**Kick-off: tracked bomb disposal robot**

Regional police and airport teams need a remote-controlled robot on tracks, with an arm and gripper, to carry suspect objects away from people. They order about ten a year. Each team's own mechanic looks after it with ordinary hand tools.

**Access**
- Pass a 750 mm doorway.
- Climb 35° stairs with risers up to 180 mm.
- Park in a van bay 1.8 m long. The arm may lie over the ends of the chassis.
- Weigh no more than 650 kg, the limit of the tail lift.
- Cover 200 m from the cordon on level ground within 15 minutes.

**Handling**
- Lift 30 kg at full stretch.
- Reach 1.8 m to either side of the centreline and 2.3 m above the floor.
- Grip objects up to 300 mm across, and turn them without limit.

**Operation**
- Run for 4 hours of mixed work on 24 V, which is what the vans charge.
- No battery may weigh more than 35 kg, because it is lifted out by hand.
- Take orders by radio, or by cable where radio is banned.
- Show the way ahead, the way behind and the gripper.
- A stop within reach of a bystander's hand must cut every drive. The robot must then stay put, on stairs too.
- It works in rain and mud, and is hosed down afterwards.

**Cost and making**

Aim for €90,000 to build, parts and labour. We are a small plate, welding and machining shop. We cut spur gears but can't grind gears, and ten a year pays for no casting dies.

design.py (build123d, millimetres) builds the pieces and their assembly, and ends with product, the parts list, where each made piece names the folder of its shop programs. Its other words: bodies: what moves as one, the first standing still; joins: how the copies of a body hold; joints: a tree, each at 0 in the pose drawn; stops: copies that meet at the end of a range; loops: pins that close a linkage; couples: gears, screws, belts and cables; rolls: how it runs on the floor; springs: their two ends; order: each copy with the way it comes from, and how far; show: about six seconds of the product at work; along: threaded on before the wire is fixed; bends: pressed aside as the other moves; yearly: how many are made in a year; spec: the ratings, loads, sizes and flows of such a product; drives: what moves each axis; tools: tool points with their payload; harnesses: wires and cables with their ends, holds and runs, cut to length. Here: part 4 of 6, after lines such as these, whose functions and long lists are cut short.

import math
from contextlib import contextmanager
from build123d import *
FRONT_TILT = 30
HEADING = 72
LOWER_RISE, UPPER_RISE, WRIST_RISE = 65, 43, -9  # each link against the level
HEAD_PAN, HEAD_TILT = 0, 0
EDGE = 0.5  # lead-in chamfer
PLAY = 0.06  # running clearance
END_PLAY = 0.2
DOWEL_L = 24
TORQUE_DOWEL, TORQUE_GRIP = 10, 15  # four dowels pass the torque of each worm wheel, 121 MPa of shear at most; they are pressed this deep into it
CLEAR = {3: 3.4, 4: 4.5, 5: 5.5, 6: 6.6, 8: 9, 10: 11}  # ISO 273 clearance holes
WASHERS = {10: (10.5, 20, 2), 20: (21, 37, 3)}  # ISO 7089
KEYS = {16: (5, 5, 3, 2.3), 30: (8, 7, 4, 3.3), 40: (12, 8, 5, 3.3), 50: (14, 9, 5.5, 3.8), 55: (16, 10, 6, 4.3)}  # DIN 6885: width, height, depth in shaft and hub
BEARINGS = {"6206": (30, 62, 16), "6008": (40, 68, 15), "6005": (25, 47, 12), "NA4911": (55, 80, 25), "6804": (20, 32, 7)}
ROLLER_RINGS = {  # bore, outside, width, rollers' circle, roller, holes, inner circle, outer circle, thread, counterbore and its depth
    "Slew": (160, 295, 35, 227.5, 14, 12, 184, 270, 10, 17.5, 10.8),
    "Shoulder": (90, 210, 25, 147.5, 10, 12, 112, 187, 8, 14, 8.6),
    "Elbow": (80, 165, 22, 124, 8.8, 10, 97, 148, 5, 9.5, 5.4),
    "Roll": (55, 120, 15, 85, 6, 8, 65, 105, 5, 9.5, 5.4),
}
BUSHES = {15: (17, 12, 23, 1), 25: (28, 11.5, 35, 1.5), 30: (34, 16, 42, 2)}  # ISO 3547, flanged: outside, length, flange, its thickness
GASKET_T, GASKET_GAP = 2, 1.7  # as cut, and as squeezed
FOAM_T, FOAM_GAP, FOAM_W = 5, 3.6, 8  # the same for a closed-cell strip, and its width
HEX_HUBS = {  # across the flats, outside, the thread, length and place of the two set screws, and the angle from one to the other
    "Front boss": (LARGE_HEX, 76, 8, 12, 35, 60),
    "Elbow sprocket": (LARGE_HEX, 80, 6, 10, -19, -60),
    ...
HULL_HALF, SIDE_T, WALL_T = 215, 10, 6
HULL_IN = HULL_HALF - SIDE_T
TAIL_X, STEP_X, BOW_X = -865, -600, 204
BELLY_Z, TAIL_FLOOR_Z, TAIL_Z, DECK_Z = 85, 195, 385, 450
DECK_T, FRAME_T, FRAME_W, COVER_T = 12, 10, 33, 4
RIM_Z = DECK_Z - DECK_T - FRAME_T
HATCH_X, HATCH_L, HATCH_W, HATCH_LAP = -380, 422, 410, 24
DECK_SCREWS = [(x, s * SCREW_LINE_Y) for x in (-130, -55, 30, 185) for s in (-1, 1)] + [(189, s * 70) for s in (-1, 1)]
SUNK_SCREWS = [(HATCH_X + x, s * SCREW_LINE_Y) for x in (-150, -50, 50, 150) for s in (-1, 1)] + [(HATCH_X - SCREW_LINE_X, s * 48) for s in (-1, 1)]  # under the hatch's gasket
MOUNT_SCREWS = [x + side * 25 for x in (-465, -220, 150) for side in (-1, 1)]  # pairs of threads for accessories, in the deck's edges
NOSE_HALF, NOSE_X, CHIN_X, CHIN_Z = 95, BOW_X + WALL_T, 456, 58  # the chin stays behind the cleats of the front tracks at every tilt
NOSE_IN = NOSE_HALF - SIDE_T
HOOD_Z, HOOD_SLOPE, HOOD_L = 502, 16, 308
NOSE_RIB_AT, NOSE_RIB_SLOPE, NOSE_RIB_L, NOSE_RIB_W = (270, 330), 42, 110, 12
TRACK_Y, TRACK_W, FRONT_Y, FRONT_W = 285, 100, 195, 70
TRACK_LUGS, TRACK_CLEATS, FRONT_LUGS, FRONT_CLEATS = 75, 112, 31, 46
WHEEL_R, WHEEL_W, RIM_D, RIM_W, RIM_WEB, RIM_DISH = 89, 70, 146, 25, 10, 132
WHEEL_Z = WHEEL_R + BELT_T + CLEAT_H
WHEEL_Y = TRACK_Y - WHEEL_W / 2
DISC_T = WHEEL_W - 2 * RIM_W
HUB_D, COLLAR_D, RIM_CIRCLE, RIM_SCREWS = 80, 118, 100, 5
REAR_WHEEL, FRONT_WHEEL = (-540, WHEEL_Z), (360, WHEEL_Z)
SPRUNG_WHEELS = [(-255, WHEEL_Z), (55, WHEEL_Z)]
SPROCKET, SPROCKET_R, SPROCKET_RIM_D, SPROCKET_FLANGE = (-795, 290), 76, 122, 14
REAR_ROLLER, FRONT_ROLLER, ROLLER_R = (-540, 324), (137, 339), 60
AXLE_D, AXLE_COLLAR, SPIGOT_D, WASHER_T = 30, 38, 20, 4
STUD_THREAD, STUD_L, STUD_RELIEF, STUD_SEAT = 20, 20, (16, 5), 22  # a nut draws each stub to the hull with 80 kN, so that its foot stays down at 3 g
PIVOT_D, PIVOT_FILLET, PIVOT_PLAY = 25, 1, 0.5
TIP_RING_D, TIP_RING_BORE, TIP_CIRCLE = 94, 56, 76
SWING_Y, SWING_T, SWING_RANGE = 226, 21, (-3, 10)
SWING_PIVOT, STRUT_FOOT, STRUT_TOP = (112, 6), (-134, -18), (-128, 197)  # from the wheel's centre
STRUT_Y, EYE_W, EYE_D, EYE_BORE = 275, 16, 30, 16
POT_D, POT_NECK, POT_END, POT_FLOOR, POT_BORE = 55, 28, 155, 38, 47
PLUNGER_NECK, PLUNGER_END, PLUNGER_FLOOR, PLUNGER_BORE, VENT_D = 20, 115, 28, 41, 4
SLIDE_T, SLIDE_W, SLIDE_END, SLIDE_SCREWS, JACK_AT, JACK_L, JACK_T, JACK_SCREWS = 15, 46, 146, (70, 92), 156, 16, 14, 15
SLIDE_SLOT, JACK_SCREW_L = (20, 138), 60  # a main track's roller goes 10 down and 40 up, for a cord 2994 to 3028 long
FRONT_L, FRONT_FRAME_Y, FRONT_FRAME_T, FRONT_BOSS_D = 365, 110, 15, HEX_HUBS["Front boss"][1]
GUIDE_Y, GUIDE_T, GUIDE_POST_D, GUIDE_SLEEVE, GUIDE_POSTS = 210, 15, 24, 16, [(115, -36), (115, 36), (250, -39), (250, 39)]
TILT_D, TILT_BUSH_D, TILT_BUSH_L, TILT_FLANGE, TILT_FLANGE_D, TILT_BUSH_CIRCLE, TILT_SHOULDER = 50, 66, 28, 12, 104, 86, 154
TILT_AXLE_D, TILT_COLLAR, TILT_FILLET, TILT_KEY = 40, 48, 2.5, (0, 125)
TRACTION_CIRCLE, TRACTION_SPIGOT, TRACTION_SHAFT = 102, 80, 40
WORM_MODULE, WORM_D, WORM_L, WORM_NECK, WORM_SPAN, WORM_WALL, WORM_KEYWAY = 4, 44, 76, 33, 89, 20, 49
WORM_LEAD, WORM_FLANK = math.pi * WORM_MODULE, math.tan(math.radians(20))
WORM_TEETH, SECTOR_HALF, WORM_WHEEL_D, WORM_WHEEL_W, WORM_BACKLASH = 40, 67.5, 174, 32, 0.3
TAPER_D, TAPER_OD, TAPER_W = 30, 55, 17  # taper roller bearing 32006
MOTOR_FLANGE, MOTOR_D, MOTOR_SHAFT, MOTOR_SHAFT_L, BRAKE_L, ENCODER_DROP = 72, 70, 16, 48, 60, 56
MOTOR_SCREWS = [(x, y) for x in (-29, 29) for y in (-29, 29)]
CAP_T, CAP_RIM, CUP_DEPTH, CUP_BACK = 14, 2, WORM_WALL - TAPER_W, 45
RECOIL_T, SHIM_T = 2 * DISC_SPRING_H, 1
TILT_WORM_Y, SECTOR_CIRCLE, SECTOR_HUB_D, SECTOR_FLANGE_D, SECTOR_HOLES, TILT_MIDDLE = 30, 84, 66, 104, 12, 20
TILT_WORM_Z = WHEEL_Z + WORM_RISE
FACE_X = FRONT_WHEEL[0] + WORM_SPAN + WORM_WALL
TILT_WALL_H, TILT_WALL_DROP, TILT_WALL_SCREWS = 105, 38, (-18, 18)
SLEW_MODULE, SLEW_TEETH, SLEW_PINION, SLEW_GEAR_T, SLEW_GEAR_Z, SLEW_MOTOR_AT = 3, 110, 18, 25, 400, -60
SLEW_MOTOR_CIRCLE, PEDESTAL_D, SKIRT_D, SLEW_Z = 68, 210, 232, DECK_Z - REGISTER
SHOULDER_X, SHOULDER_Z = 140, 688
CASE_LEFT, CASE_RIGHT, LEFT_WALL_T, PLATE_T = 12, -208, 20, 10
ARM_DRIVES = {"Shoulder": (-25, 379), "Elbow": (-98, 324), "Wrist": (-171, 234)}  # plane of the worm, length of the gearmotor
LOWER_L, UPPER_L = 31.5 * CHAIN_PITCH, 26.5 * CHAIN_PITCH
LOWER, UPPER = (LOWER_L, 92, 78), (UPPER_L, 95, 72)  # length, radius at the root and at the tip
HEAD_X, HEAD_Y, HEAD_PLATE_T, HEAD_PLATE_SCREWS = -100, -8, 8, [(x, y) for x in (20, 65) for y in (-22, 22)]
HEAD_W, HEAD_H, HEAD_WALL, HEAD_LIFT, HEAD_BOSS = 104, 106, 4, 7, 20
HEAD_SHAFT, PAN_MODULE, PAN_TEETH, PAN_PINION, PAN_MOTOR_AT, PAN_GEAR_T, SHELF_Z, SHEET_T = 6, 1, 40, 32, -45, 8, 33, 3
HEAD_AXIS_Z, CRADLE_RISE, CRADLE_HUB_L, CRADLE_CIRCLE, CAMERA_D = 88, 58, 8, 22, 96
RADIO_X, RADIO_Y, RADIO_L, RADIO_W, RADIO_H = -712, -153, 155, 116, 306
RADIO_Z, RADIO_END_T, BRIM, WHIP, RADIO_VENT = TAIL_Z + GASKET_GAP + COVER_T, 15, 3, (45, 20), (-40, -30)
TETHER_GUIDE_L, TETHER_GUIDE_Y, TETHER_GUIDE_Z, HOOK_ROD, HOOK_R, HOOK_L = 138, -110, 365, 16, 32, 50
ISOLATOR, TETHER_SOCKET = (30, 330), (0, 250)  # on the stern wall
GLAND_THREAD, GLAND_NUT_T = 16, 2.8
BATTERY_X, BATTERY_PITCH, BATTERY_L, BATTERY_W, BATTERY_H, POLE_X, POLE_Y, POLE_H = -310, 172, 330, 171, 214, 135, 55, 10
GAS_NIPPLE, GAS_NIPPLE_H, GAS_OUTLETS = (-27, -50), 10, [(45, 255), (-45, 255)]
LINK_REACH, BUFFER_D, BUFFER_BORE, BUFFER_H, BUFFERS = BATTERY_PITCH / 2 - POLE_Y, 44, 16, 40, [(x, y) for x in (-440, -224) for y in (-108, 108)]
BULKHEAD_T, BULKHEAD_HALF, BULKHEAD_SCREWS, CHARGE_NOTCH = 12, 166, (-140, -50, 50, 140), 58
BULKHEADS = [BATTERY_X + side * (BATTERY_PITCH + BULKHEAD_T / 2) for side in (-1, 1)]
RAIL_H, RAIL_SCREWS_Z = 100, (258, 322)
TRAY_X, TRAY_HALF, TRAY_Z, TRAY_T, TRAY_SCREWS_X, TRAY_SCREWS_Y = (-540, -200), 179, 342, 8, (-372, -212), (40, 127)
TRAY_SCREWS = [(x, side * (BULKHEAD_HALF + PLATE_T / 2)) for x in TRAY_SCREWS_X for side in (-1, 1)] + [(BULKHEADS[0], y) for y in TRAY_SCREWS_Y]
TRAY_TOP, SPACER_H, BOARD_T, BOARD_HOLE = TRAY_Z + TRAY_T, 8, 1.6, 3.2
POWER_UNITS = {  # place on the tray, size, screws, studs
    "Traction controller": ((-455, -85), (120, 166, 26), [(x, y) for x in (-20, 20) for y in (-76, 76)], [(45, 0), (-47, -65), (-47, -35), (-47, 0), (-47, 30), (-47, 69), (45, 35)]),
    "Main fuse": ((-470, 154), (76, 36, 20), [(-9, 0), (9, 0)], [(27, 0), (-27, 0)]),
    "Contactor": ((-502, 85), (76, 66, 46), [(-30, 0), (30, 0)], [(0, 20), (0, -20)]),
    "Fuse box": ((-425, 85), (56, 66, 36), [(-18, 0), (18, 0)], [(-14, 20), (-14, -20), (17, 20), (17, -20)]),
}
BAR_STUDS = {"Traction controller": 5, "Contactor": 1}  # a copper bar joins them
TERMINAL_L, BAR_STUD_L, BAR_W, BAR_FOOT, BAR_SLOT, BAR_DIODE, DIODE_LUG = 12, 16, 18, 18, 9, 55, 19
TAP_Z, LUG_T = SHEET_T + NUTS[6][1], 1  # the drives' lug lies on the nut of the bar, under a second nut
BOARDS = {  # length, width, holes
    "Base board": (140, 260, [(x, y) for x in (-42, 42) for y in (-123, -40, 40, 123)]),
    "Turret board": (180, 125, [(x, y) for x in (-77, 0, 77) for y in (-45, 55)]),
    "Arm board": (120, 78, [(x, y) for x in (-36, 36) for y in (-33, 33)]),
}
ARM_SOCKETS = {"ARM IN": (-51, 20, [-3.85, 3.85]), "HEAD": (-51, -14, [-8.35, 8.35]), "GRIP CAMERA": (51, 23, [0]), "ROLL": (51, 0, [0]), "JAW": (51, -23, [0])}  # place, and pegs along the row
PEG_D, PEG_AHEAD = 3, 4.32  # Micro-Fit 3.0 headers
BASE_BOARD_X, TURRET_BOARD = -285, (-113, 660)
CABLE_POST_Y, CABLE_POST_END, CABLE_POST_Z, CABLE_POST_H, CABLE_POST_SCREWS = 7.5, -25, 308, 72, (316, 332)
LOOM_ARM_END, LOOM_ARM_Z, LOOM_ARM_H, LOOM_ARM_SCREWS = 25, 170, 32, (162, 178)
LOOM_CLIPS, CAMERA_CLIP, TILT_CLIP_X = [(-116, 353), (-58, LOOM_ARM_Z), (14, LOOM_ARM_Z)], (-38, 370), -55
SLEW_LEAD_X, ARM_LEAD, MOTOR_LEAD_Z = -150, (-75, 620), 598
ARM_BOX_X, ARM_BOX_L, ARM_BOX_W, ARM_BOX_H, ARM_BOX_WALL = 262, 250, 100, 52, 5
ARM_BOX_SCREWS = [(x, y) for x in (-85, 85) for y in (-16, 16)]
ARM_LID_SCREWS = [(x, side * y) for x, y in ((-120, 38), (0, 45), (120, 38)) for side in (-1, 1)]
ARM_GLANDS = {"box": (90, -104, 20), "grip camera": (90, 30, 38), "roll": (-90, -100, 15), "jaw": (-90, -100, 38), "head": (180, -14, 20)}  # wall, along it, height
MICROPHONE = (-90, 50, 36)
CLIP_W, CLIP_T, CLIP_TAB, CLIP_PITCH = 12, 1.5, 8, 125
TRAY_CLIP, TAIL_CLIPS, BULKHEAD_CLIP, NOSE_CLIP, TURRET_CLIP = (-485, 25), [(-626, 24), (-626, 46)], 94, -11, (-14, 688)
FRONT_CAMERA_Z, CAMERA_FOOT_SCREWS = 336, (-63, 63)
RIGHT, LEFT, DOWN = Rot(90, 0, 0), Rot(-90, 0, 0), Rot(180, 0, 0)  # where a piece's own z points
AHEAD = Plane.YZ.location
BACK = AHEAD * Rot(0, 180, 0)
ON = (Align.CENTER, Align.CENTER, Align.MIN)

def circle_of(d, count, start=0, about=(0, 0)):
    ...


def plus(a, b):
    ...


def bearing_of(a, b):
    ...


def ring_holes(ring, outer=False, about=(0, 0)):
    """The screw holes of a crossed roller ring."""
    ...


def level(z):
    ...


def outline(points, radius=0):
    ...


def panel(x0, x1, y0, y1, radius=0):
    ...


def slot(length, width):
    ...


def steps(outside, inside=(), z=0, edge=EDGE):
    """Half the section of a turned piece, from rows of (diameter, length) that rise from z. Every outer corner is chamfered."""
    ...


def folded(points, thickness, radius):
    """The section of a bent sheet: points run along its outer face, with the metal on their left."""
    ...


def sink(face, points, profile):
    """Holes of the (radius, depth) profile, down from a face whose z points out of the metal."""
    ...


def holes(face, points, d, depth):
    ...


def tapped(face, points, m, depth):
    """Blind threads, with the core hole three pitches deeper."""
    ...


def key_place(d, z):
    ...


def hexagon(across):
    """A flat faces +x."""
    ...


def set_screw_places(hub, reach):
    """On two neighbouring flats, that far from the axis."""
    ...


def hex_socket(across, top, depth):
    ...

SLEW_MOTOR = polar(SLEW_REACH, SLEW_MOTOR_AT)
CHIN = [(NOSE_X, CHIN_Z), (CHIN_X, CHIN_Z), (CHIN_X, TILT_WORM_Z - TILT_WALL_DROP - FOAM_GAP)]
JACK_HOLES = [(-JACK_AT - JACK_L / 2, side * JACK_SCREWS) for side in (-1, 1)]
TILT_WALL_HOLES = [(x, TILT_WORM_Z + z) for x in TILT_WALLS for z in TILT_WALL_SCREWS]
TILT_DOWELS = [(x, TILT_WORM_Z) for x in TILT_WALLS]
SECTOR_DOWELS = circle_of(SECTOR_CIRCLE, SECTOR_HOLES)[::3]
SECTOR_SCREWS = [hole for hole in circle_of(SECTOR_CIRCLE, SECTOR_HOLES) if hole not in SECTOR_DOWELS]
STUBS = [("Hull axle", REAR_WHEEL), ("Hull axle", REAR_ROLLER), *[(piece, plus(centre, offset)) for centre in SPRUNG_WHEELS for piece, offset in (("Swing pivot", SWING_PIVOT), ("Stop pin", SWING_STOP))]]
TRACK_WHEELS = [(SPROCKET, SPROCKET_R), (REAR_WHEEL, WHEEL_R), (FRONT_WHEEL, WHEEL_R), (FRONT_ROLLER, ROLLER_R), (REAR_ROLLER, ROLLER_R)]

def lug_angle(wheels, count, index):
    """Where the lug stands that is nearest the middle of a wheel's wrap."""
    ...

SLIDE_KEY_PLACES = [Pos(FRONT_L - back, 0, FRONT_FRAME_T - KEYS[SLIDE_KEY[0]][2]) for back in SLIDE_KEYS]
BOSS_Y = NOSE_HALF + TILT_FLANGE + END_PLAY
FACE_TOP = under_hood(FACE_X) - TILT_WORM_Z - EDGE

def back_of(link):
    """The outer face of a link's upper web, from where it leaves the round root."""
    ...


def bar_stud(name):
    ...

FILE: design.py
def make_traction_bar():
    """It climbs from the controller's stud to the contactor's, and carries the diode that returns braking current to the battery."""
    _, reach, rise = bar_stud("Contactor") - bar_stud("Traction controller")
    with BuildPart() as bar:
        extrude(Plane.YZ * folded([(-BAR_W / 2, 0), (BAR_FOOT, 0), (BAR_FOOT + rise, rise), (reach + BAR_W / 2, rise)], SHEET_T, 4), BAR_W / 2, both=True)
        extrude(Rot(0, 0, 90) * slot(BAR_SLOT, CLEAR[6]), SHEET_T, mode=Mode.SUBTRACT)
        holes(level(rise + SHEET_T), [(0, BAR_DIODE), (0, reach)], CLEAR[6], SHEET_T)
    return bar.part


def make_return_diode():
    with BuildPart() as diode:
        revolve(steps([(6, TERMINAL_L), (15, 11)], z=-TERMINAL_L), Axis.Z)
        extrude(hexagon(17), 4)
        extrude(panel(-3, 3, -1, 1), DIODE_LUG + 3)
    return diode.part


def bare_board(name, pegs=()):
    length, width, mounts = BOARDS[name]
    with BuildPart() as board:
        extrude(panel(-length / 2, length / 2, -width / 2, width / 2), BOARD_T)
        holes(level(BOARD_T), mounts, BOARD_HOLE, BOARD_T)
        if pegs:
            holes(level(BOARD_T), pegs, PEG_D, BOARD_T)
    return board.part


def make_base_board():
    return bare_board("Base board")


def make_turret_board():
    return bare_board("Turret board")


def make_arm_board():
    return bare_board("Arm board", [(x + math.copysign(PEG_AHEAD, x), y + along) for x, y, pegs in ARM_SOCKETS.values() for along in pegs])


def make_board_spacer():
    with BuildPart() as spacer:
        revolve(steps([(6, SPACER_H)], [(BOARD_HOLE, SPACER_H)], edge=0), Axis.Z)
    return spacer.part


def bulkhead_bracket(end, low, high, screws_z, clips):
    root = BULKHEADS[1] + BULKHEAD_T / 2
    extrude(panel(root, end, low, high, 3), PLATE_T)
    holes(level(PLATE_T), clips, 5, PLATE_T)
    tapped(BACK * level(-root), [(-z, PLATE_T / 2) for z in screws_z], 5, 12)

def make_cable_post():
    """It leads the cables under the slew gear."""
    with BuildPart() as post:
        bulkhead_bracket(CABLE_POST_END, CABLE_POST_Z, CABLE_POST_Z + CABLE_POST_H, CABLE_POST_SCREWS, [LOOM_CLIPS[0], CAMERA_CLIP])
        tapped(RIGHT * level(-CABLE_POST_Z), [(TILT_CLIP_X, PLATE_T / 2)], 5, 10)
    return post.part


def make_loom_arm():
    """It holds the turret loom on the axis near the hull's floor, so that half a metre of it shares the twist."""
    with BuildPart() as arm:
        bulkhead_bracket(LOOM_ARM_END, LOOM_ARM_Z - LOOM_ARM_H / 2, LOOM_ARM_Z + LOOM_ARM_H / 2, LOOM_ARM_SCREWS, LOOM_CLIPS[1:])
    return arm.part


def make_vent_plug():
    with BuildPart() as plug:
        revolve(steps([(GLAND_THREAD, 8), (17, 9)], z=-8), Axis.Z)
        extrude(outline(circle_of(22, 6)), 4)
        holes(DOWN * level(8), [(0, 0)], 10, 15)
        holes(AHEAD * level(9), [(0, 6)], 2, 18)
    return plug.part


def make_roof_breather():
    with BuildPart() as breather:
        revolve(steps([(GLAND_THREAD, 8), (22, 4), (34, 14)], [(10, 20), (0, 6)], z=-8, edge=0), Axis.Z)
        fillet(breather.edges().sort_by(Axis.Z)[-1], 6)
        holes(AHEAD * level(11), [(0, 2)], 2, 22)
    return breather.part


def make_gas_outlet():
    with BuildPart() as outlet:
        revolve(steps([(10, 6), (GLAND_THREAD, 8), (17, 14)], z=-14), Axis.Z)
        extrude(outline(circle_of(22, 6)), 4)
        holes(level(14), [(0, 0)], 4, 28)
    return outlet.part


def make_gland(cable):
    """M16 x 1.5, drawn as tightened on its cable."""
    with BuildPart() as gland:
        revolve(steps([(GLAND_THREAD, 8), (18, 20)], z=-8, edge=0), Axis.Z)
        fillet(gland.edges().sort_by(Axis.Z)[-1], 3)
        for z, high in ((0, 4), (8, 7)):
            extrude(level(z) * outline(circle_of(22, 6)), high)
        sink(level(20), [(0, 0)], [(cable / 2, 0), (cable / 2, 10), (6, 12), (6, 28), (0, 28)])
    return gland.part


def make_gland_nut():
    with BuildPart() as nut:
        extrude(outline(circle_of(22, 6)), GLAND_NUT_T)
        holes(level(GLAND_NUT_T), [(0, 0)], GLAND_THREAD, GLAND_NUT_T)
    return nut.part


def clip_loop(cable):
    return cable / 2 + CLIP_TAB, cable / 2 + CLIP_T


def make_cable_clip(cable):
    """A P-clip whose screw stands at the origin; the cable runs along x."""
    with BuildPart() as clip:
        with BuildSketch(Plane.YZ):
            add(panel(-CLIP_W / 2, clip_loop(cable)[0], 0, CLIP_T))
            with Locations(clip_loop(cable)):
                Circle(cable / 2 + CLIP_T - 0.2)
                Circle(cable / 2, mode=Mode.SUBTRACT)
        extrude(amount=CLIP_W / 2, both=True)
        holes(level(CLIP_T), [(0, 0)], CLEAR[5], CLIP_T)
    return clip.part


def box_wall(heading, along, height):
    return Rot(0, 0, heading) * Pos((ARM_BOX_W if heading % 180 else ARM_BOX_L) / 2, -along, height) * AHEAD


def make_arm_box():
    x, y, wall = ARM_BOX_L / 2, ARM_BOX_W / 2, ARM_BOX_WALL
    with BuildPart() as box:
        extrude(panel(-x, x, -y, y, 8), ARM_BOX_H)
        extrude(level(wall) * panel(wall - x, x - wall, wall - y, y - wall, 4), ARM_BOX_H, mode=Mode.SUBTRACT)
        with Locations(*ARM_LID_SCREWS):
            Cylinder(4.5, ARM_BOX_H, align=ON)
        with Locations(*BOARDS["Arm board"][2]):
            Cylinder(3.5, wall + SPACER_H, align=ON)
        holes(level(ARM_BOX_H), ARM_LID_SCREWS, 2.3, 10)
        holes(level(wall + SPACER_H), BOARDS["Arm board"][2], 2.3, 10)
        holes(level(wall), ARM_BOX_SCREWS, CLEAR[5], wall)
        for hole in (*ARM_GLANDS.values(), MICROPHONE):
            holes(box_wall(*hole), [(0, 0)], GLAND_THREAD + 0.4, wall)
    return box.part


def make_arm_box_lid():
    with BuildPart() as lid:
        extrude(panel(-ARM_BOX_L / 2, ARM_BOX_L / 2, -ARM_BOX_W / 2, ARM_BOX_W / 2, 8), 2)
        holes(level(2), ARM_LID_SCREWS, CLEAR[3], 2)
    return lid.part


def make_microphone():
    with BuildPart() as microphone:
        revolve(steps([(GLAND_THREAD, 8), (22, 14)], [(0, 20), (14, 2)], z=-8), Axis.Z)
    return microphone.part


def make_tapping_screw():
    with BuildPart() as screw:
        revolve(steps([(2.9, 9.5), (5.5, 2.4)], z=-9.5, edge=0), Axis.Z)
        fillet(screw.edges().sort_by(Axis.Z)[-1], 1)
        hex_socket(2, 2.4, 1.5)
    return screw.part


# ---------------------------------------------------------------- Where each copy goes, in the order of assembly

PLACES, BODIES, JOINS, JOINTS, COUPLES, LOOPS, STOPS, SPRINGS, BENDS, DRIVES, ROAD_WHEELS = {}, {"hull": []}, [], [], [], [], [], [], [], [], []
BENCHES, OPENING, HOLDS, WIRED_AFTER = [[]], [], {}, {}
X, Y, Z = Vector(1, 0, 0), Vector(0, 1, 0), Vector(0, 0, 1)
HERE = Location()


def at(frame, x=0, y=0, z=0):
    return [round(v, 4) for v in (frame * Pos(x, y, z)).position]


def way(frame, direction=Z):
    return [round(v, 7) for v in (frame * Pos(direction)).position - frame.position]


def place(piece, frame, body):
    PLACES.setdefault(piece, []).append(frame)
    name = f"{piece}-{len(PLACES[piece])}"
    BODIES.setdefault(body, []).append(name)
    return name


def step(names, direction, travel=120):
    if OPENING:
        BENCHES[-1].append({"put": names, "path": [list(Vector(direction) * (OPENING[0] or travel)), list(OPENING[1])]})
    else:
        BENCHES[-1].append({"put": names, "from": list(direction), "travel": travel})


@contextmanager
def through(opening, travel=0):
    """What is put inside this block comes in through an opening of its housing."""
    OPENING[:] = travel, opening
    yield
    OPENING.clear()


def put(piece, frame, body, come=Z, travel=120, **joins):
    """One copy in a step of its own; it comes from that side of its own frame."""
    name = place(piece, frame, body)
    if isinstance(come, dict):
        BENCHES[-1].append({"put": [name], **come})
    else:
        step([name], way(frame, come), travel)
    for kind, others in joins.items():
        JOINS.extend([name, other, kind] for other in ([others] if isinstance(others, str) else others))
    return name


def screws(piece, face, points, body, travel=0):
    # Screws in metal, but for those on the battery poles, are set with threadlocker, which also seals the threads that run into the hull; it isn't drawn
    names = [place(piece, face * Pos(*point), body) for point in points]
    step(names, way(face), travel or (int(piece.rpartition("x")[2]) + 5 if " M" in piece else 15))
    return names


def dowels(d, face, points, body, seated_in):
    """Each is pressed into its copy, and stands a plate's thickness out of the face."""
    for point, copy in zip(points, seated_in):
        put(f"Dowel {d}x{DOWEL_L}", face * Pos(*point, PLATE_T - DOWEL_L), body, travel=30, press=copy)


def torque_dowels(wheel, face, points, length, body):
    for point in points:
        put(f"Dowel {TORQUE_DOWEL}x{length}", face * Pos(*point, -TORQUE_GRIP), body, travel=30, press=wheel)


def hex_hub(piece, frame, body, come=Z):
    name = put(piece, frame, body, come)
    set_screws(piece, frame, body)
    return name


def set_screws(hub, frame, body):
    across, _, m, length, *_ = HEX_HUBS[hub]
    for face in set_screw_places(hub, (across - PLAY) / 2 + length):
        screws(f"Set screw M{m}x{length}", frame * face, [(0, 0)], body, 20)


def shut(lid, gasket, face, points, body):
    put(gasket, face, body, travel=20)
    put(lid, face * level(GASKET_GAP), body, travel=20)
    screws("Button screw M4x12", face * level(GASKET_GAP + COVER_T), points, body)


@contextmanager
def bench(name, direction, travel=200, **more):
    """What is put inside this block is built aside, and goes in as one."""
    BENCHES.append([])
    yield
    built = BENCHES.pop()
    BENCHES[-1] += [{"group": name, "steps": built}, {"put": ["@" + name], **(more or {"from": list(direction), "travel": travel})}]


def hinge(name, on, frame, span=None, moves=None, axis=Z, **more):
    JOINTS.append({"name": name, "type": "hinge", "on": on, "moves": moves or name, "at": at(frame), "axis": way(frame, axis), **({"range": list(span)} if span else {}), **more})


def couple(follows, leads, between, **more):
    COUPLES.append({"follows": follows, "drive": leads, "between": between, **more})


def drive(joint, case, output, rated, peak, speed, **more):
    # The gearmotors of roll, jaws and camera head have no brake: their self-locking worms hold in its place
    DRIVES.append({"joint": joint, "by": [case, output], "rated": rated, "peak": peak, "speed": speed, "brake": True, **more})


def bearing(number, frame, inner_body, outer_body, seat, come=Z, join="press"):
    rings = [place(f"Bearing {number} inner ring", frame, inner_body), place(f"Bearing {number} outer ring", frame, outer_body)]
    step(rings, way(frame, come), 40)
    JOINS.append([rings[1], seat, join])
    return rings[0]


def turned_ring(name, outer, inner, outer_body, inner_body):
    step([place(f"{name} bearing outer ring", outer, outer_body), place(f"{name} bearing inner ring", inner, inner_body)], way(outer))


def key(d, frame, seat, body, shaft, come=Z):
    # Keys, bushes and seals are drawn at their nominal size; they are tight by the tolerances of their standards
    middle, length = seat
    put(f"Key {KEYS[d][0]}x{length}", frame * key_place(d, middle), body, {"path": [way(frame, 12 * X), way(frame, 150 * come)]}, press=shaft)


def end_screw(face, body, washer="End washer", screw="Button screw M10x25"):
    put(washer, face, body, travel=20)
    screws(screw, face * level(WASHER_T), [(0, 0)], body)


def lay_wires(room):
    WIRED_AFTER[room] = BENCHES[-1][-1]["put"][-1]


def gland(name, cable, frame, body, thin_wall=0):
    HOLDS[name + " gland"] = {"by": put(f"Gland {cable}", frame, body, travel=20), "at": at(frame, z=15), "along": way(frame)}
    if thin_wall:
        put("Gland nut", frame * level(-thin_wall) * DOWN, body, travel=8)


def clip(name, cable, frame, body, screw=8):
    HOLDS[name + " clip"] = {"by": put(f"Cable clip {cable}", frame, body, travel=20), "at": at(frame, 0, *clip_loop(cable)), "along": way(frame, X)}
    screws(f"Button screw M5x{screw}", frame * level(CLIP_T), [(0, 0)], body)


def outward(side, point, y):
    """A frame on the right (-1) or left (1) side, with its z pointing away from the middle."""
    return Pos(point[0], side * y, point[1]) * (LEFT if side > 0 else RIGHT)


def upright(side, y, thickness, point=(0, 0)):
    """The place of a plate drawn in x and height, whose inner face is y from the middle."""
    return Pos(point[0], y + thickness if side > 0 else -y, point[1]) * RIGHT


def mirrored(side, points):
    return [(x, -side * z) for x, z in points]


def pitched(angle):
    return Rot(0, -angle, 0)


SIDES = {-1: "right", 1: "left"}
FRONT = Pos(FRONT_WHEEL[0], 0, WHEEL_Z) * pitched(FRONT_TILT)
TURRET = Rot(0, 0, HEADING)
SHOULDER_AXIS = TURRET * Pos(SHOULDER_X, 0, SHOULDER_Z)
LOWER_ARM = SHOULDER_AXIS * pitched(LOWER_RISE)
ELBOW = LOWER_ARM * Pos(LOWER_L, 0, 0)
UPPER_ARM = ELBOW * pitched(UPPER_RISE - LOWER_RISE)
WRIST = UPPER_ARM * Pos(UPPER_L, 0, 0) * pitched(WRIST_RISE - UPPER_RISE)
HEAD_FOOT = UPPER_ARM * back_of(UPPER) * Pos(HEAD_X, HEAD_Y, HEAD_PLATE_T)
HEAD = HEAD_FOOT * level(HEAD_LIFT) * Rot(0, 0, HEAD_PAN)
CRADLE = HEAD * level(HEAD_AXIS_Z) * pitched(HEAD_TILT)
ARM_BOX = UPPER_ARM * back_of(UPPER) * Pos(ARM_BOX_X, 0, 0)
RADIO = Pos(RADIO_X, RADIO_Y, RADIO_Z)


def weld_hull():
    """MIG fillet welds, tight all round; the nose is then bored, drilled and reamed in line."""
    belly = put("Belly", HERE, "hull")
    sides = [put("Hull side", upright(side, HULL_IN, SIDE_T), "hull", -side * Z, weld=belly) for side in SIDES]
    bow = put("Bow wall", Pos(BOW_X, 0, 0) * AHEAD, "hull", weld=[belly, *sides])
    stern = put("Stern wall", Pos(TAIL_X - WALL_T, 0, 0) * AHEAD, "hull", -Z, weld=[belly, *sides])
    put("Tether guide", Pos(TAIL_X, TETHER_GUIDE_Y, TETHER_GUIDE_Z) * Rot(0, 0, 180), "hull", X, weld=stern)
    wall = put("Step wall", Pos(STEP_X, 0, 0) * AHEAD, "hull", Y, weld=sides)
    put("Tail frame", level(TAIL_Z - FRAME_T), "hull", weld=[stern, wall, *sides])
    put("Deck frame", level(RIM_Z), "hull", weld=[bow, wall, *sides])
    chin = put("Chin", HERE, "hull", X, weld=bow)
    for side in SIDES:
        nose = put("Nose side", upright(side, NOSE_IN, SIDE_T), "hull", -side * Z, weld=[bow, chin])
        put("Nose rib", upright(side, NOSE_HALF, WALL_T, NOSE_RIB_AT) * Rot(0, 0, -NOSE_RIB_SLOPE), "hull", -side * Z, 20, weld=nose)


def fit_axles():
    for side in SIDES:
        for piece, point in STUBS:
            inside = outward(side, point, HULL_IN) * DOWN
            put(piece, outward(side, point, HULL_HALF), "hull")
            with through(420 * Z + (HATCH_X - point[0]) / 10 * X, 60):
                put(f"Washer {STUD_THREAD}", inside, "hull")
                put(f"Nut M{STUD_THREAD}", inside * level(WASHERS[STUD_THREAD][2]), "hull")


def worm_stage(frame, turn, body, frame_body, of_arm):
    """A worm in its taper roller bearings; the frame's z runs forward along it. Weight thrusts it onto a solid end, recoil onto disc springs."""
    worm, end, sprung = frame * Rot(0, 0, turn), WORM_SPAN + TAPER_W, frame * DOWN if of_arm else frame
    name = put("Worm", worm, body, {"from": way(frame), "travel": 220, **({"lead": WORM_LEAD, "at": at(frame)} if of_arm else {})})
    for face in (frame, frame * DOWN):
        cone = place("Taper bearing cone", face * level(WORM_SPAN), body)
        step([cone, place("Taper bearing cup", face * level(WORM_SPAN), frame_body)], way(face), 40)
        JOINS.append([cone, name, "press"])
    put("Disc spring", sprung * level(end), frame_body, travel=20)
    put("Disc spring", sprung * level(end + RECOIL_T) * DOWN, frame_body, -Z, 20)
    if of_arm:
        put("Recoil housing", frame * level(-WORM_SPAN - WORM_WALL - RECOIL_T), frame_body, -Z, 30)
    cap = frame * level(WORM_SPAN + WORM_WALL + CAP_T)
    put("Thrust cap" if of_arm else "Recoil cap", cap * DOWN, frame_body, -Z, 30)
    screws("Cap screw M6x30", cap, MOTOR_SCREWS, frame_body)
    hinge(body, frame_body, frame)
    return name


def worm_motor(name, frame, turn, body, frame_body):
    housing, length = (RECOIL_T, 30) if name in ARM_DRIVES else (0, 25)
    face = frame * level(-WORM_SPAN - WORM_WALL - housing)
    put("Worm shim", face * level(CUP_DEPTH - SHIM_T), frame_body, -Z, 20)  # picked to the measured depth, so that the disc springs are pressed by 0.4
    unit = [place(f"{name} motor", face, frame_body), place(f"{name} motor shaft", face * Rot(0, 0, turn), body)]
    if name in ARM_DRIVES:
        unit.append(place(f"{name} motor brake", face * level(BRAKE_L - ARM_DRIVES[name][1]) * Rot(0, 180, 0), frame_body))
    step(unit, way(frame, -Z), 90)
    screws(f"Cap screw M6x{length}", face * DOWN * level(10), MOTOR_SCREWS, frame_body, 450)
    return unit[:2]


def worm_turn(teeth, rise):
    """How far a worm stands turned when a tooth of the wheel under it points up at that angle."""
    return -90 + (rise - 90) * teeth


def fit_tilt_drive():
    body, axis = "front frames", FRONT * pitched(90 - TILT_MIDDLE) * LEFT
    face = axis * level(TILT_WORM_Y - WORM_WHEEL_W / 2)
    with bench("sector", Z, path=[[-13, 0, 0], [0, 0, 480]]):
        sector = put("Tilt sector", axis * level(TILT_WORM_Y), body)
        torque_dowels(sector, face * DOWN, SECTOR_DOWELS, 28, body)
        hub = put("Sector hub", face, body, -Z)
        screws("Cap screw M10x45", face * level(WORM_WHEEL_W), SECTOR_SCREWS, body)
    with bench("tilt shaft", -Y, 600):
        shaft = put("Tilt shaft", axis, body, press=hub)
        key(TILT_D, axis, TILT_KEY, body, shaft)
    for side in SIDES:
        wall = outward(side, FRONT_WHEEL, NOSE_HALF)
        put("Tilt shim", wall, "hull", travel=250)
        bush = put("Tilt bush", wall, "hull", travel=280)
        screws("Cap screw M6x16", wall * level(TILT_FLANGE - 6), circle_of(TILT_BUSH_CIRCLE, 4, 45), "hull")
        put("Shaft seal", wall * level(TILT_FLANGE - 7), "hull", travel=250, press=bush)
    hinge("front tilt", "hull", FRONT, (-30 - FRONT_TILT, 70 - FRONT_TILT), body, -Y)
    frame, turn = Pos(FRONT_WHEEL[0], TILT_WORM_Y, TILT_WORM_Z) * AHEAD, worm_turn(WORM_TEETH, FRONT_TILT + 90 - TILT_MIDDLE)
    put("Nose seal", Pos(CHIN_X - WALL_T / 2, 0, CHIN[2][1]), "hull", X, 40, glue="Chin-1")
    with bench("tilt worm", Z, 300):
        walls = [put("Tilt wall", frame * Pos(-TILT_WORM_Y, 0, -WORM_SPAN - WORM_WALL), "hull"), put("Nose face", frame * Pos(-TILT_WORM_Y, 0, WORM_SPAN), "hull")]
        worm = worm_stage(frame, turn, "tilt worm", "hull", False)
    for shim, point in zip(("Nose shim", "Face shim"), TILT_DOWELS):
        put(shim, outward(-1, point, NOSE_IN - SHIM_T), "hull", Y, 320)
    put("Nose seal", Pos(FACE_X - FOAM_W / 2 - (FOAM_GAP - EDGE) / math.tan(math.radians(HOOD_SLOPE)), 0, TILT_WORM_Z + FACE_TOP), "hull", glue=walls[1])
    for side in SIDES:
        dowels(10, outward(side, (0, 0), NOSE_IN), mirrored(side, TILT_DOWELS), "hull", walls)
        screws("Button screw M10x25", outward(side, (0, 0), NOSE_HALF), mirrored(side, TILT_WALL_HOLES), "hull")
    couple("tilt worm", "front tilt", [worm, sector], ratio=WORM_TEETH)
    with through(60 * Y + 300 * Z, 190):
        drive("front tilt", *worm_motor("Tilt", frame, turn, "tilt worm", "hull"), 1100, 1600, 6)
    put("Drive camera", Pos(FACE_X + 18, 0, FRONT_CAMERA_Z), "hull", X)
    screws("Cap screw M5x30", Pos(FACE_X - WORM_WALL, 0, FRONT_CAMERA_Z + 8) * BACK, [(-40, 0), (40, 0)], "hull")
    clip("nose", 6, Pos(FRONT_WHEEL[0] - WORM_SPAN - WORM_WALL / 2, NOSE_CLIP, TILT_WORM_Z + TILT_WALL_H), "hull")


def wheel_bearings(frame, hub, body, axle_body, length=WHEEL_W, spacer="Wheel spacer", number="6206"):
    bearing(number, frame, axle_body, body, hub, -Z)
    put(spacer, frame * level(BEARINGS[number][2]), axle_body, travel=length)
    bearing(number, frame * level(length - BEARINGS[number][2]), axle_body, body, hub)


def tyred(frame, body, rim="Wheel rim", tyre="Tyre"):
    return put(tyre, frame, body, travel=40, overmould=put(rim, frame, body))


def road_wheel(frame, body, axle_body):
    with bench(body, way(frame)):
        hub = put("Wheel hub", frame, body)
        tyre = tyred(frame * level(RIM_W + DISC_T), body)
        tyred(frame * level(RIM_W) * Rot(0, 180, 0), body)
        screws("Cap screw M8x40", frame * level(RIM_W + DISC_T + RIM_WEB), circle_of(RIM_CIRCLE, RIM_SCREWS), body)
        wheel_bearings(frame, hub, body, axle_body)
    end_screw(frame * level(WHEEL_W), axle_body)
    hinge(body, axle_body, Pos(frame.position), axis=Y)
    return tyre


def roller(frame, body, axle_body, piece="Roller"):
    with bench(body, way(frame)):
        name = put(piece, frame, body)
        wheel_bearings(frame, name, body, axle_body)
        if piece == "Tip wheel":
            put("Tip wheel ring", frame * level(WHEEL_W), body)
            screws("Button screw M6x14", frame * level(WHEEL_W + SHEET_T), circle_of(TIP_CIRCLE, RIM_SCREWS), body)
    end_screw(frame * level(WHEEL_W), axle_body)
    hinge(body, axle_body, Pos(frame.position), axis=Y)
    return name


def tensioned_roller(frame, body, on, piece="Roller"):
    """A roller on a slide, which a jack screw pushes along the frame's x."""
    with bench(body + " slide", way(frame)):
        put("Tension slide", frame, on)
        put("Slide axle", frame * level(SLIDE_T), on)
        screws("Countersunk screw M10x30", frame * DOWN, [(0, 0)], on)
    screws("Washer 10", frame * level(SLIDE_T), [(-back, 0) for back in SLIDE_SCREWS], on)
    screws("Cap screw M10x30", frame * level(SLIDE_T + WASHERS[10][2]), [(-back, 0) for back in SLIDE_SCREWS], on)
    put("Jack block", frame, on)
    screws("Cap screw M6x16", frame * level(JACK_T - 6), JACK_HOLES, on)
    screws(f"Set screw M8x{JACK_SCREW_L}", frame * Pos(-SLIDE_END - JACK_SCREW_L, 0, JACK_T / 2 - EDGE) * BACK, [(0, 0)], on)
    return roller(frame * level(WHEEL_Y - HULL_HALF), body, on, piece)


def sprung_wheel(side, centre, name, pin):
    arm, pot, plunger = (f"{name} {part}" for part in ("swing", "pot", "plunger"))
    pivot, top, foot = (plus(centre, offset) for offset in (SWING_PIVOT, STRUT_TOP, STRUT_FOOT))
    with bench(arm, side * Y):
        lever = put("Swing arm", upright(side, SWING_Y, SWING_T, centre), arm)
        for face in (outward(side, pivot, SWING_Y + SWING_T), outward(side, pivot, SWING_Y) * DOWN):
            put(f"Bush {PIVOT_D}", face, arm, press=lever)
        put("Swing axle", outward(side, centre, SWING_Y + SWING_T), arm, press=lever)
        end_screw(outward(side, centre, SWING_Y) * DOWN, arm)
    end_screw(outward(side, pivot, SWING_Y + SWING_T + BUSHES[PIVOT_D][3] + PIVOT_PLAY / 2), "hull", screw="Button screw M10x16")
    hinge(arm, "hull", Pos(pivot[0], side * (SWING_Y + SWING_T / 2), pivot[1]), SWING_RANGE, axis=Y)
    STOPS.extend({"joint": arm, "at": end, "between": [lever, pin]} for end in SWING_RANGE)
    upper, lower = (Pos(a[0], side * STRUT_Y, a[1]) * pitched(bearing_of(a, b) - 90) for a, b in ((top, foot), (foot, top)))
    put("Top sleeve", outward(side, top, HULL_HALF), "hull")
    put("Foot sleeve", outward(side, foot, SWING_Y + SWING_T), arm)
    with bench(name + " strut", side * Y):
        buffer = put("Bump stop", upper * level(POT_FLOOR), pot, travel=150, glue=put("Spring pot", upper, pot))
        spring = put("Road spring", upper * level(POT_FLOOR), pot, travel=150)
        BENDS.append([buffer, put("Plunger", lower, plunger, -Z)])
    for point, body, length in ((top, "hull", 80), (foot, arm, 55)):
        face = outward(side, point, STRUT_Y + (EYE_W + END_PLAY) / 2)
        put("Washer 10", face, body)
        screws(f"Cap screw M10x{length}", face * level(WASHERS[10][2]), [(0, 0)], body)
    hinge(pot, "hull", upper, axis=Y)
    JOINTS.append({"name": plunger, "type": "slide", "on": pot, "moves": plunger, "at": at(upper, z=POT_END - 20), "axis": way(upper), "range": [-44, 14]})
    LOOPS.append({"between": [plunger, arm], "at": at(lower), "axis": list(Y)})
    SPRINGS.append({"copy": spring, "from": [pot, at(upper, z=POT_FLOOR)], "to": [plunger, at(lower, z=PLUNGER_FLOOR)]})
    return road_wheel(outward(side, centre, WHEEL_Y), name + " wheel", arm)


def fit_sprocket(side, body):
    wall = outward(side, SPROCKET, HULL_IN)
    frame = Pos(SPROCKET[0], 0, SPROCKET[1]) * pitched(lug_angle(TRACK_WHEELS, TRACK_LUGS, 0)) * outward(side, (0, 0), WHEEL_Y)
    unit = [place("Traction motor", wall, "hull"), place("Traction shaft", frame * level(HULL_IN - WHEEL_Y), body)]
    BENCHES[-1].append({"put": unit, "path": [[0, -side * 137, 0], [400, 0, 0], [0, -side * 28, 0], [0, 0, 300]]})
    screws("Cap screw M8x25", wall * level(SIDE_T), circle_of(TRACTION_CIRCLE, 8, 22.5), "hull")
    with bench(body, side * Y):
        put("Sprocket hub", frame, body)
        tyred(frame, body, "Sprocket rim", "Sprocket tyre")
        disc = put("Sprocket disc", frame * level(RIM_W), body)
        tyred(frame * level(RIM_W + DISC_T) * Rot(0, 0, 180), body, "Sprocket rim", "Sprocket tyre")
        screws("Cap screw M8x80", frame * DOWN * level(SPROCKET_FLANGE), circle_of(RIM_CIRCLE, RIM_SCREWS), body)
    end_screw(frame * level(WHEEL_W), body, "Sprocket washer")
    hinge(SIDES[side] + " track", "hull", Pos(wall.position), moves=body, axis=Y)
    drive(SIDES[side] + " track", *unit, 220, 440, 193)
    return disc


def fit_front_frame(side):
    body, face = "front frames", FRONT * outward(side, (0, 0), FRONT_FRAME_Y)
    hub = FRONT * pitched(90 - TILT_MIDDLE + 60 * (side > 0)) * outward(side, (0, 0), BOSS_Y)
    with bench(SIDES[side] + " front frame", side * Y, 260):
        boss = put("Front boss", hub, body)
        frame = put("Front frame", face, body, weld=boss)
        for post in GUIDE_POSTS:
            put("Guide post", face * Pos(*post, FRONT_FRAME_T), body, weld=frame)
        for seat in SLIDE_KEY_PLACES:
            put("Key 12x28", face * seat, body, press=frame)
    set_screws("Front boss", hub, body)
    put("Thrust ring", outward(side, FRONT_WHEEL, TILT_SHOULDER), body, travel=200)
    tip = tensioned_roller(face * Pos(FRONT_L, 0, FRONT_FRAME_T), SIDES[side] + " tip roller", body, "Tip wheel")
    put("Track guide", FRONT * outward(side, (0, 0), GUIDE_Y), body)
    screws("Washer 10", FRONT * outward(side, (0, 0), GUIDE_Y + GUIDE_T), GUIDE_POSTS, body)
    screws("Button screw M10x20", FRONT * outward(side, (0, 0), GUIDE_Y + GUIDE_T + WASHERS[10][2]), GUIDE_POSTS, body)
    return tip


def front_wheel(side, body):
    length, seat = TRACK_Y - FRONT_Y + WHEEL_W, RIM_W + DISC_T
    axis = Pos(FRONT_WHEEL[0], 0, WHEEL_Z) * pitched(lug_angle(TRACK_WHEELS, TRACK_LUGS, 2))
    frame, discs = axis * outward(side, (0, 0), FRONT_Y - WHEEL_W / 2), []
    with bench(body, side * Y):
        hub = put("Front hub", frame, body)
        for end, disc, y in ((frame * level(length), "Outer front disc", TRACK_Y), (frame * DOWN, "Inner front disc", FRONT_Y)):
            rim = put("Wheel rim", end * level(-seat) * DOWN, body, -Z)
            put("Tyre", end * level(-seat) * DOWN, body, -Z, overmould=rim)
            discs.append(put(disc, axis * upright(side, y - DISC_T / 2, DISC_T), body, {"from": way(end), "travel": 80}))
            tyred(end * level(-RIM_W), body)
            screws("Cap screw M8x55", end * level(RIM_WEB - RIM_W), circle_of(RIM_CIRCLE, RIM_SCREWS), body)
        wheel_bearings(frame, hub, body, "front frames", length, "Front spacer", "6008")
    end_screw(frame * level(length), "front frames", "Sprocket washer")
    hinge(body, "front frames", Pos(frame.position), axis=Y)
    return discs


def fit_running_gear(side, *stop_pins):
    name, idlers = SIDES[side], {}
    sprocket = fit_sprocket(side, name + " sprocket")
    for point, mount, body in ((REAR_WHEEL, road_wheel, name + " rear wheel"), (REAR_ROLLER, roller, name + " rear roller")):
        idlers[body] = mount(outward(side, point, WHEEL_Y), body, "hull")
    idlers[name + " front roller"] = tensioned_roller(Pos(FRONT_ROLLER[0], 0, FRONT_ROLLER[1]) * pitched(90) * outward(side, (0, 0), HULL_HALF), name + " front roller", "hull")
    for centre, which, pin in zip(SPRUNG_WHEELS, ("second", "third"), stop_pins):
        idlers[f"{name} {which} wheel"] = sprung_wheel(side, centre, f"{name} {which}", pin)
    tip = fit_front_frame(side)
    idlers[name + " front wheel"], inner = front_wheel(side, name + " front wheel")
    belt = put("Front track", FRONT * Pos(0, side * FRONT_Y, 0) * RIGHT, "front frames", {"in_place": "wound"})
    track = put("Main track", Pos(0, side * TRACK_Y, 0) * RIGHT, "hull", {"in_place": "wound"})
    for joint, wheel in idlers.items():
        couple(joint, name + " track", [wheel, sprocket], belt=track)
    ROAD_WHEELS.append([name + " rear wheel", idlers[name + " rear wheel"]])
    couple(name + " tip roller", name + " front wheel", [tip, inner], belt=belt)


def board(name, frame, body):
    step([place("Board spacer", frame * Pos(*hole), body) for hole in BOARDS[name][2]], way(frame), 20)
    put(name, frame * level(SPACER_H), body, travel=60)
    screws("Cap screw M3x14", frame * level(SPACER_H + BOARD_T), BOARDS[name][2], body)


def fit_supply():
    stern = Pos(TAIL_X, 0, 0) * BACK
    for piece, (y, z) in (("Tether socket", TETHER_SOCKET), ("Isolator", ISOLATOR)):
        with through(250 * Z, 90):
            put(piece, stern * Pos(-y, z), "hull", -Z)
        screws("Button screw M5x12", stern * Pos(-y, z, WALL_T), [(0, -22), (0, 22)], "hull")
    for y, z in GAS_OUTLETS:
        put("Gas outlet", stern * Pos(-y, z, WALL_T), "hull", travel=30)


def fit_battery_box():
    body, back = "hull", CABLE_POST_Y + PLATE_T
    with bench("battery box", Z, 380):
        for x in BULKHEADS:
            put("Bulkhead", Pos(x - BULKHEAD_T / 2, 0, 0) * AHEAD, body, Y)
        for side in SIDES:
            put("Battery rail", upright(side, BULKHEAD_HALF, PLATE_T), body, -side * Z)
            screws("Button screw M6x20", outward(side, (0, 0), BULKHEAD_HALF + PLATE_T), mirrored(side, [(x, z) for x in BULKHEADS for z in RAIL_SCREWS_Z]), body)
        for piece, heights in (("Cable post", CABLE_POST_SCREWS), ("Loom arm", LOOM_ARM_SCREWS)):
            put(piece, upright(1, CABLE_POST_Y, PLATE_T), body, X)
            screws("Countersunk screw M5x20", Pos(BULKHEADS[1] - BULKHEAD_T / 2, back - PLATE_T / 2, 0) * BACK, [(0, z) for z in heights], body)
        for k, point in enumerate(LOOM_CLIPS):
            clip(f"loom {k}", 12, outward(-1, point, -CABLE_POST_Y) * Rot(0, 0, 90 * bool(k)), body)
        clip("camera", 6, outward(1, CAMERA_CLIP, back), body)
        clip("bulkhead", 8, Pos(BULKHEADS[1], BULKHEAD_CLIP, TRAY_Z) * Rot(0, 0, 180), body)
        clip("tilt", 8, Pos(TILT_CLIP_X, back - PLATE_T / 2, CABLE_POST_Z) * DOWN * Rot(0, 0, -90), body)
    screws("Countersunk screw M6x20", level(BELLY_Z) * DOWN, [(x, y) for x in BULKHEADS for y in BULKHEAD_SCREWS], body)


def fit_batteries():
    """With the tray out, the rear battery lifts through the hatch; the front one slides back and follows it."""
    body, floor = "hull", BELLY_Z + WALL_T
    for name, cable, point, turn in zip(("signal", "isolator"), (12, 24), TAIL_CLIPS, (0, 180)):
        with through(150 * Z - 110 * X, 35):
            clip(name, cable, Pos(*point, TAIL_Z - FRAME_T) * DOWN * Rot(0, 0, turn), body)
    fit_battery_box()
    for side in SIDES:
        put("Battery", Pos(BATTERY_X + side * BATTERY_PITCH / 2, 0, floor) * Rot(0, 0, 90 * side), body, travel=380)
    poles = Pos(BATTERY_X, 0, floor + BATTERY_H + POLE_H)
    put("Battery link", poles * Pos(0, -POLE_X), body)
    screws("Cap screw M8x12", poles * level(SHEET_T), [(x, y) for x in (-LINK_REACH, LINK_REACH) for y in (-POLE_X, POLE_X)], body)
    with bench("tray", Z):
        tray = put("Tray", level(TRAY_Z), body)
        put("Pole guard", level(TRAY_Z), body, -Z, glue=tray)
        for point in BUFFERS:
            put("Battery pad", Pos(*point, TRAY_Z) * DOWN, body, glue=tray)
        for name, (point, _, feet, _) in POWER_UNITS.items():
            put(name, Pos(*point, TRAY_TOP), body)
            screws("Cap screw M4x14", Pos(*point, TRAY_TOP + 8), feet, body)
        board("Base board", Pos(BASE_BOARD_X, 0, TRAY_TOP), body)
        clip("tray", 14, Pos(*TRAY_CLIP, TRAY_TOP) * Rot(0, 0, 180), body)
        bar = Pos(bar_stud("Traction controller"))
        diode = bar * Pos(0, BAR_DIODE, bar_stud("Contactor").Z - bar.position.Z)
        with bench("traction bar", Z, 60):
            put("Traction bar", bar, body)
            put("Return diode", diode * level(SHEET_T), body)
            put("Nut M6", diode * DOWN, body, travel=15)
        for name in BAR_STUDS:
            put("Nut M6", Pos(bar_stud(name)) * level(SHEET_T), body, travel=15)
        put("Nut M6", Pos(bar_stud("Contactor")) * level(TAP_Z + LUG_T), body, travel=15)
    screws("Cap screw M5x16", level(TRAY_TOP), TRAY_SCREWS, body)
    lay_wires("hull")

def mesh_turn(teeth, pinion_teeth, gear_turn, direction):
    """How a pinion stands turned that meshes, in that direction, with a gear that stands turned."""
    return direction + 180 + 180 / pinion_teeth + (direction - gear_turn) * teeth / pinion_teeth


def fit_deck():
    _, _, width, *_, sunk = ROLLER_RINGS["Slew"]
    with bench("deck", Z):
        put("Deck", level(DECK_Z - DECK_T), "hull")
        turned_ring("Slew", level(SLEW_Z), TURRET * level(SLEW_Z), "hull", "turret")
        screws("Cap screw M10x35", level(SLEW_Z + width - sunk), ring_holes("Slew", True), "hull")
        for side in SIDES:
            screws("Button screw M6x10", outward(side, (0, DECK_Z - DECK_T / 2), HULL_HALF), [(x, 0) for x in MOUNT_SCREWS], "hull")
        gland("slew", 8, Pos(SLEW_LEAD_X, SLEW_MOTOR[1], DECK_Z), "hull")
        face = Pos(*SLEW_MOTOR, DECK_Z) * DOWN
        shaft = face * Rot(0, 0, -mesh_turn(SLEW_TEETH, SLEW_PINION, HEADING, SLEW_MOTOR_AT))
        unit = [place("Slew gearbox", face, "hull"), place("Slew shaft", shaft, "slew pinion"),
                place("Slew motor", face * Pos(-74, 0, -75) * BACK, "hull"), place("Slew brake", face * Pos(-202, 0, -75) * BACK, "hull")]
        step(unit, Z)
        screws("Cap screw M6x20", face * level(DECK_T), circle_of(SLEW_MOTOR_CIRCLE, 6), "hull")
        put("Slew spacer", TURRET * level(SLEW_GEAR_Z + SLEW_GEAR_T), "turret", -Z)
        gear = put("Slew gear", TURRET * level(SLEW_GEAR_Z), "turret", -Z)
        screws("Cap screw M10x65", TURRET * level(SLEW_GEAR_Z) * DOWN, ring_holes("Slew"), "turret")
        small = put("Slew pinion", shaft * level(DECK_Z - SLEW_GEAR_Z - SLEW_GEAR_T - 2), "slew pinion")
        put("Pinion washer", shaft * level(DECK_Z - SLEW_GEAR_Z + 2), "slew pinion")
        screws("Cap screw M6x20", shaft * level(DECK_Z - SLEW_GEAR_Z + 2 + WASHER_T), [(0, 0)], "slew pinion")
    screws("Countersunk screw M8x20", level(DECK_Z), SUNK_SCREWS, "hull")
    covered = [(x, y) for x, y in DECK_SCREWS if y < SLEW_MOTOR[1] and SLEW_MOTOR[0] - 280 < x < SLEW_MOTOR[0]]
    screws("Button screw M8x20", level(DECK_Z), [screw for screw in DECK_SCREWS if screw not in covered], "hull")
    with through(-300 * Y):
        screws("Hexagon screw M8x20", level(DECK_Z), covered, "hull")
    hinge("turret", "hull", level(SLEW_Z + width / 2), (-200 - HEADING, 200 - HEADING))
    hinge("slew pinion", "hull", Pos(*SLEW_MOTOR, DECK_Z))
    couple("slew pinion", "turret", [small, gear], ratio=-SLEW_TEETH / SLEW_PINION)
    drive("turret", *unit[:2], 350, 520, 18)
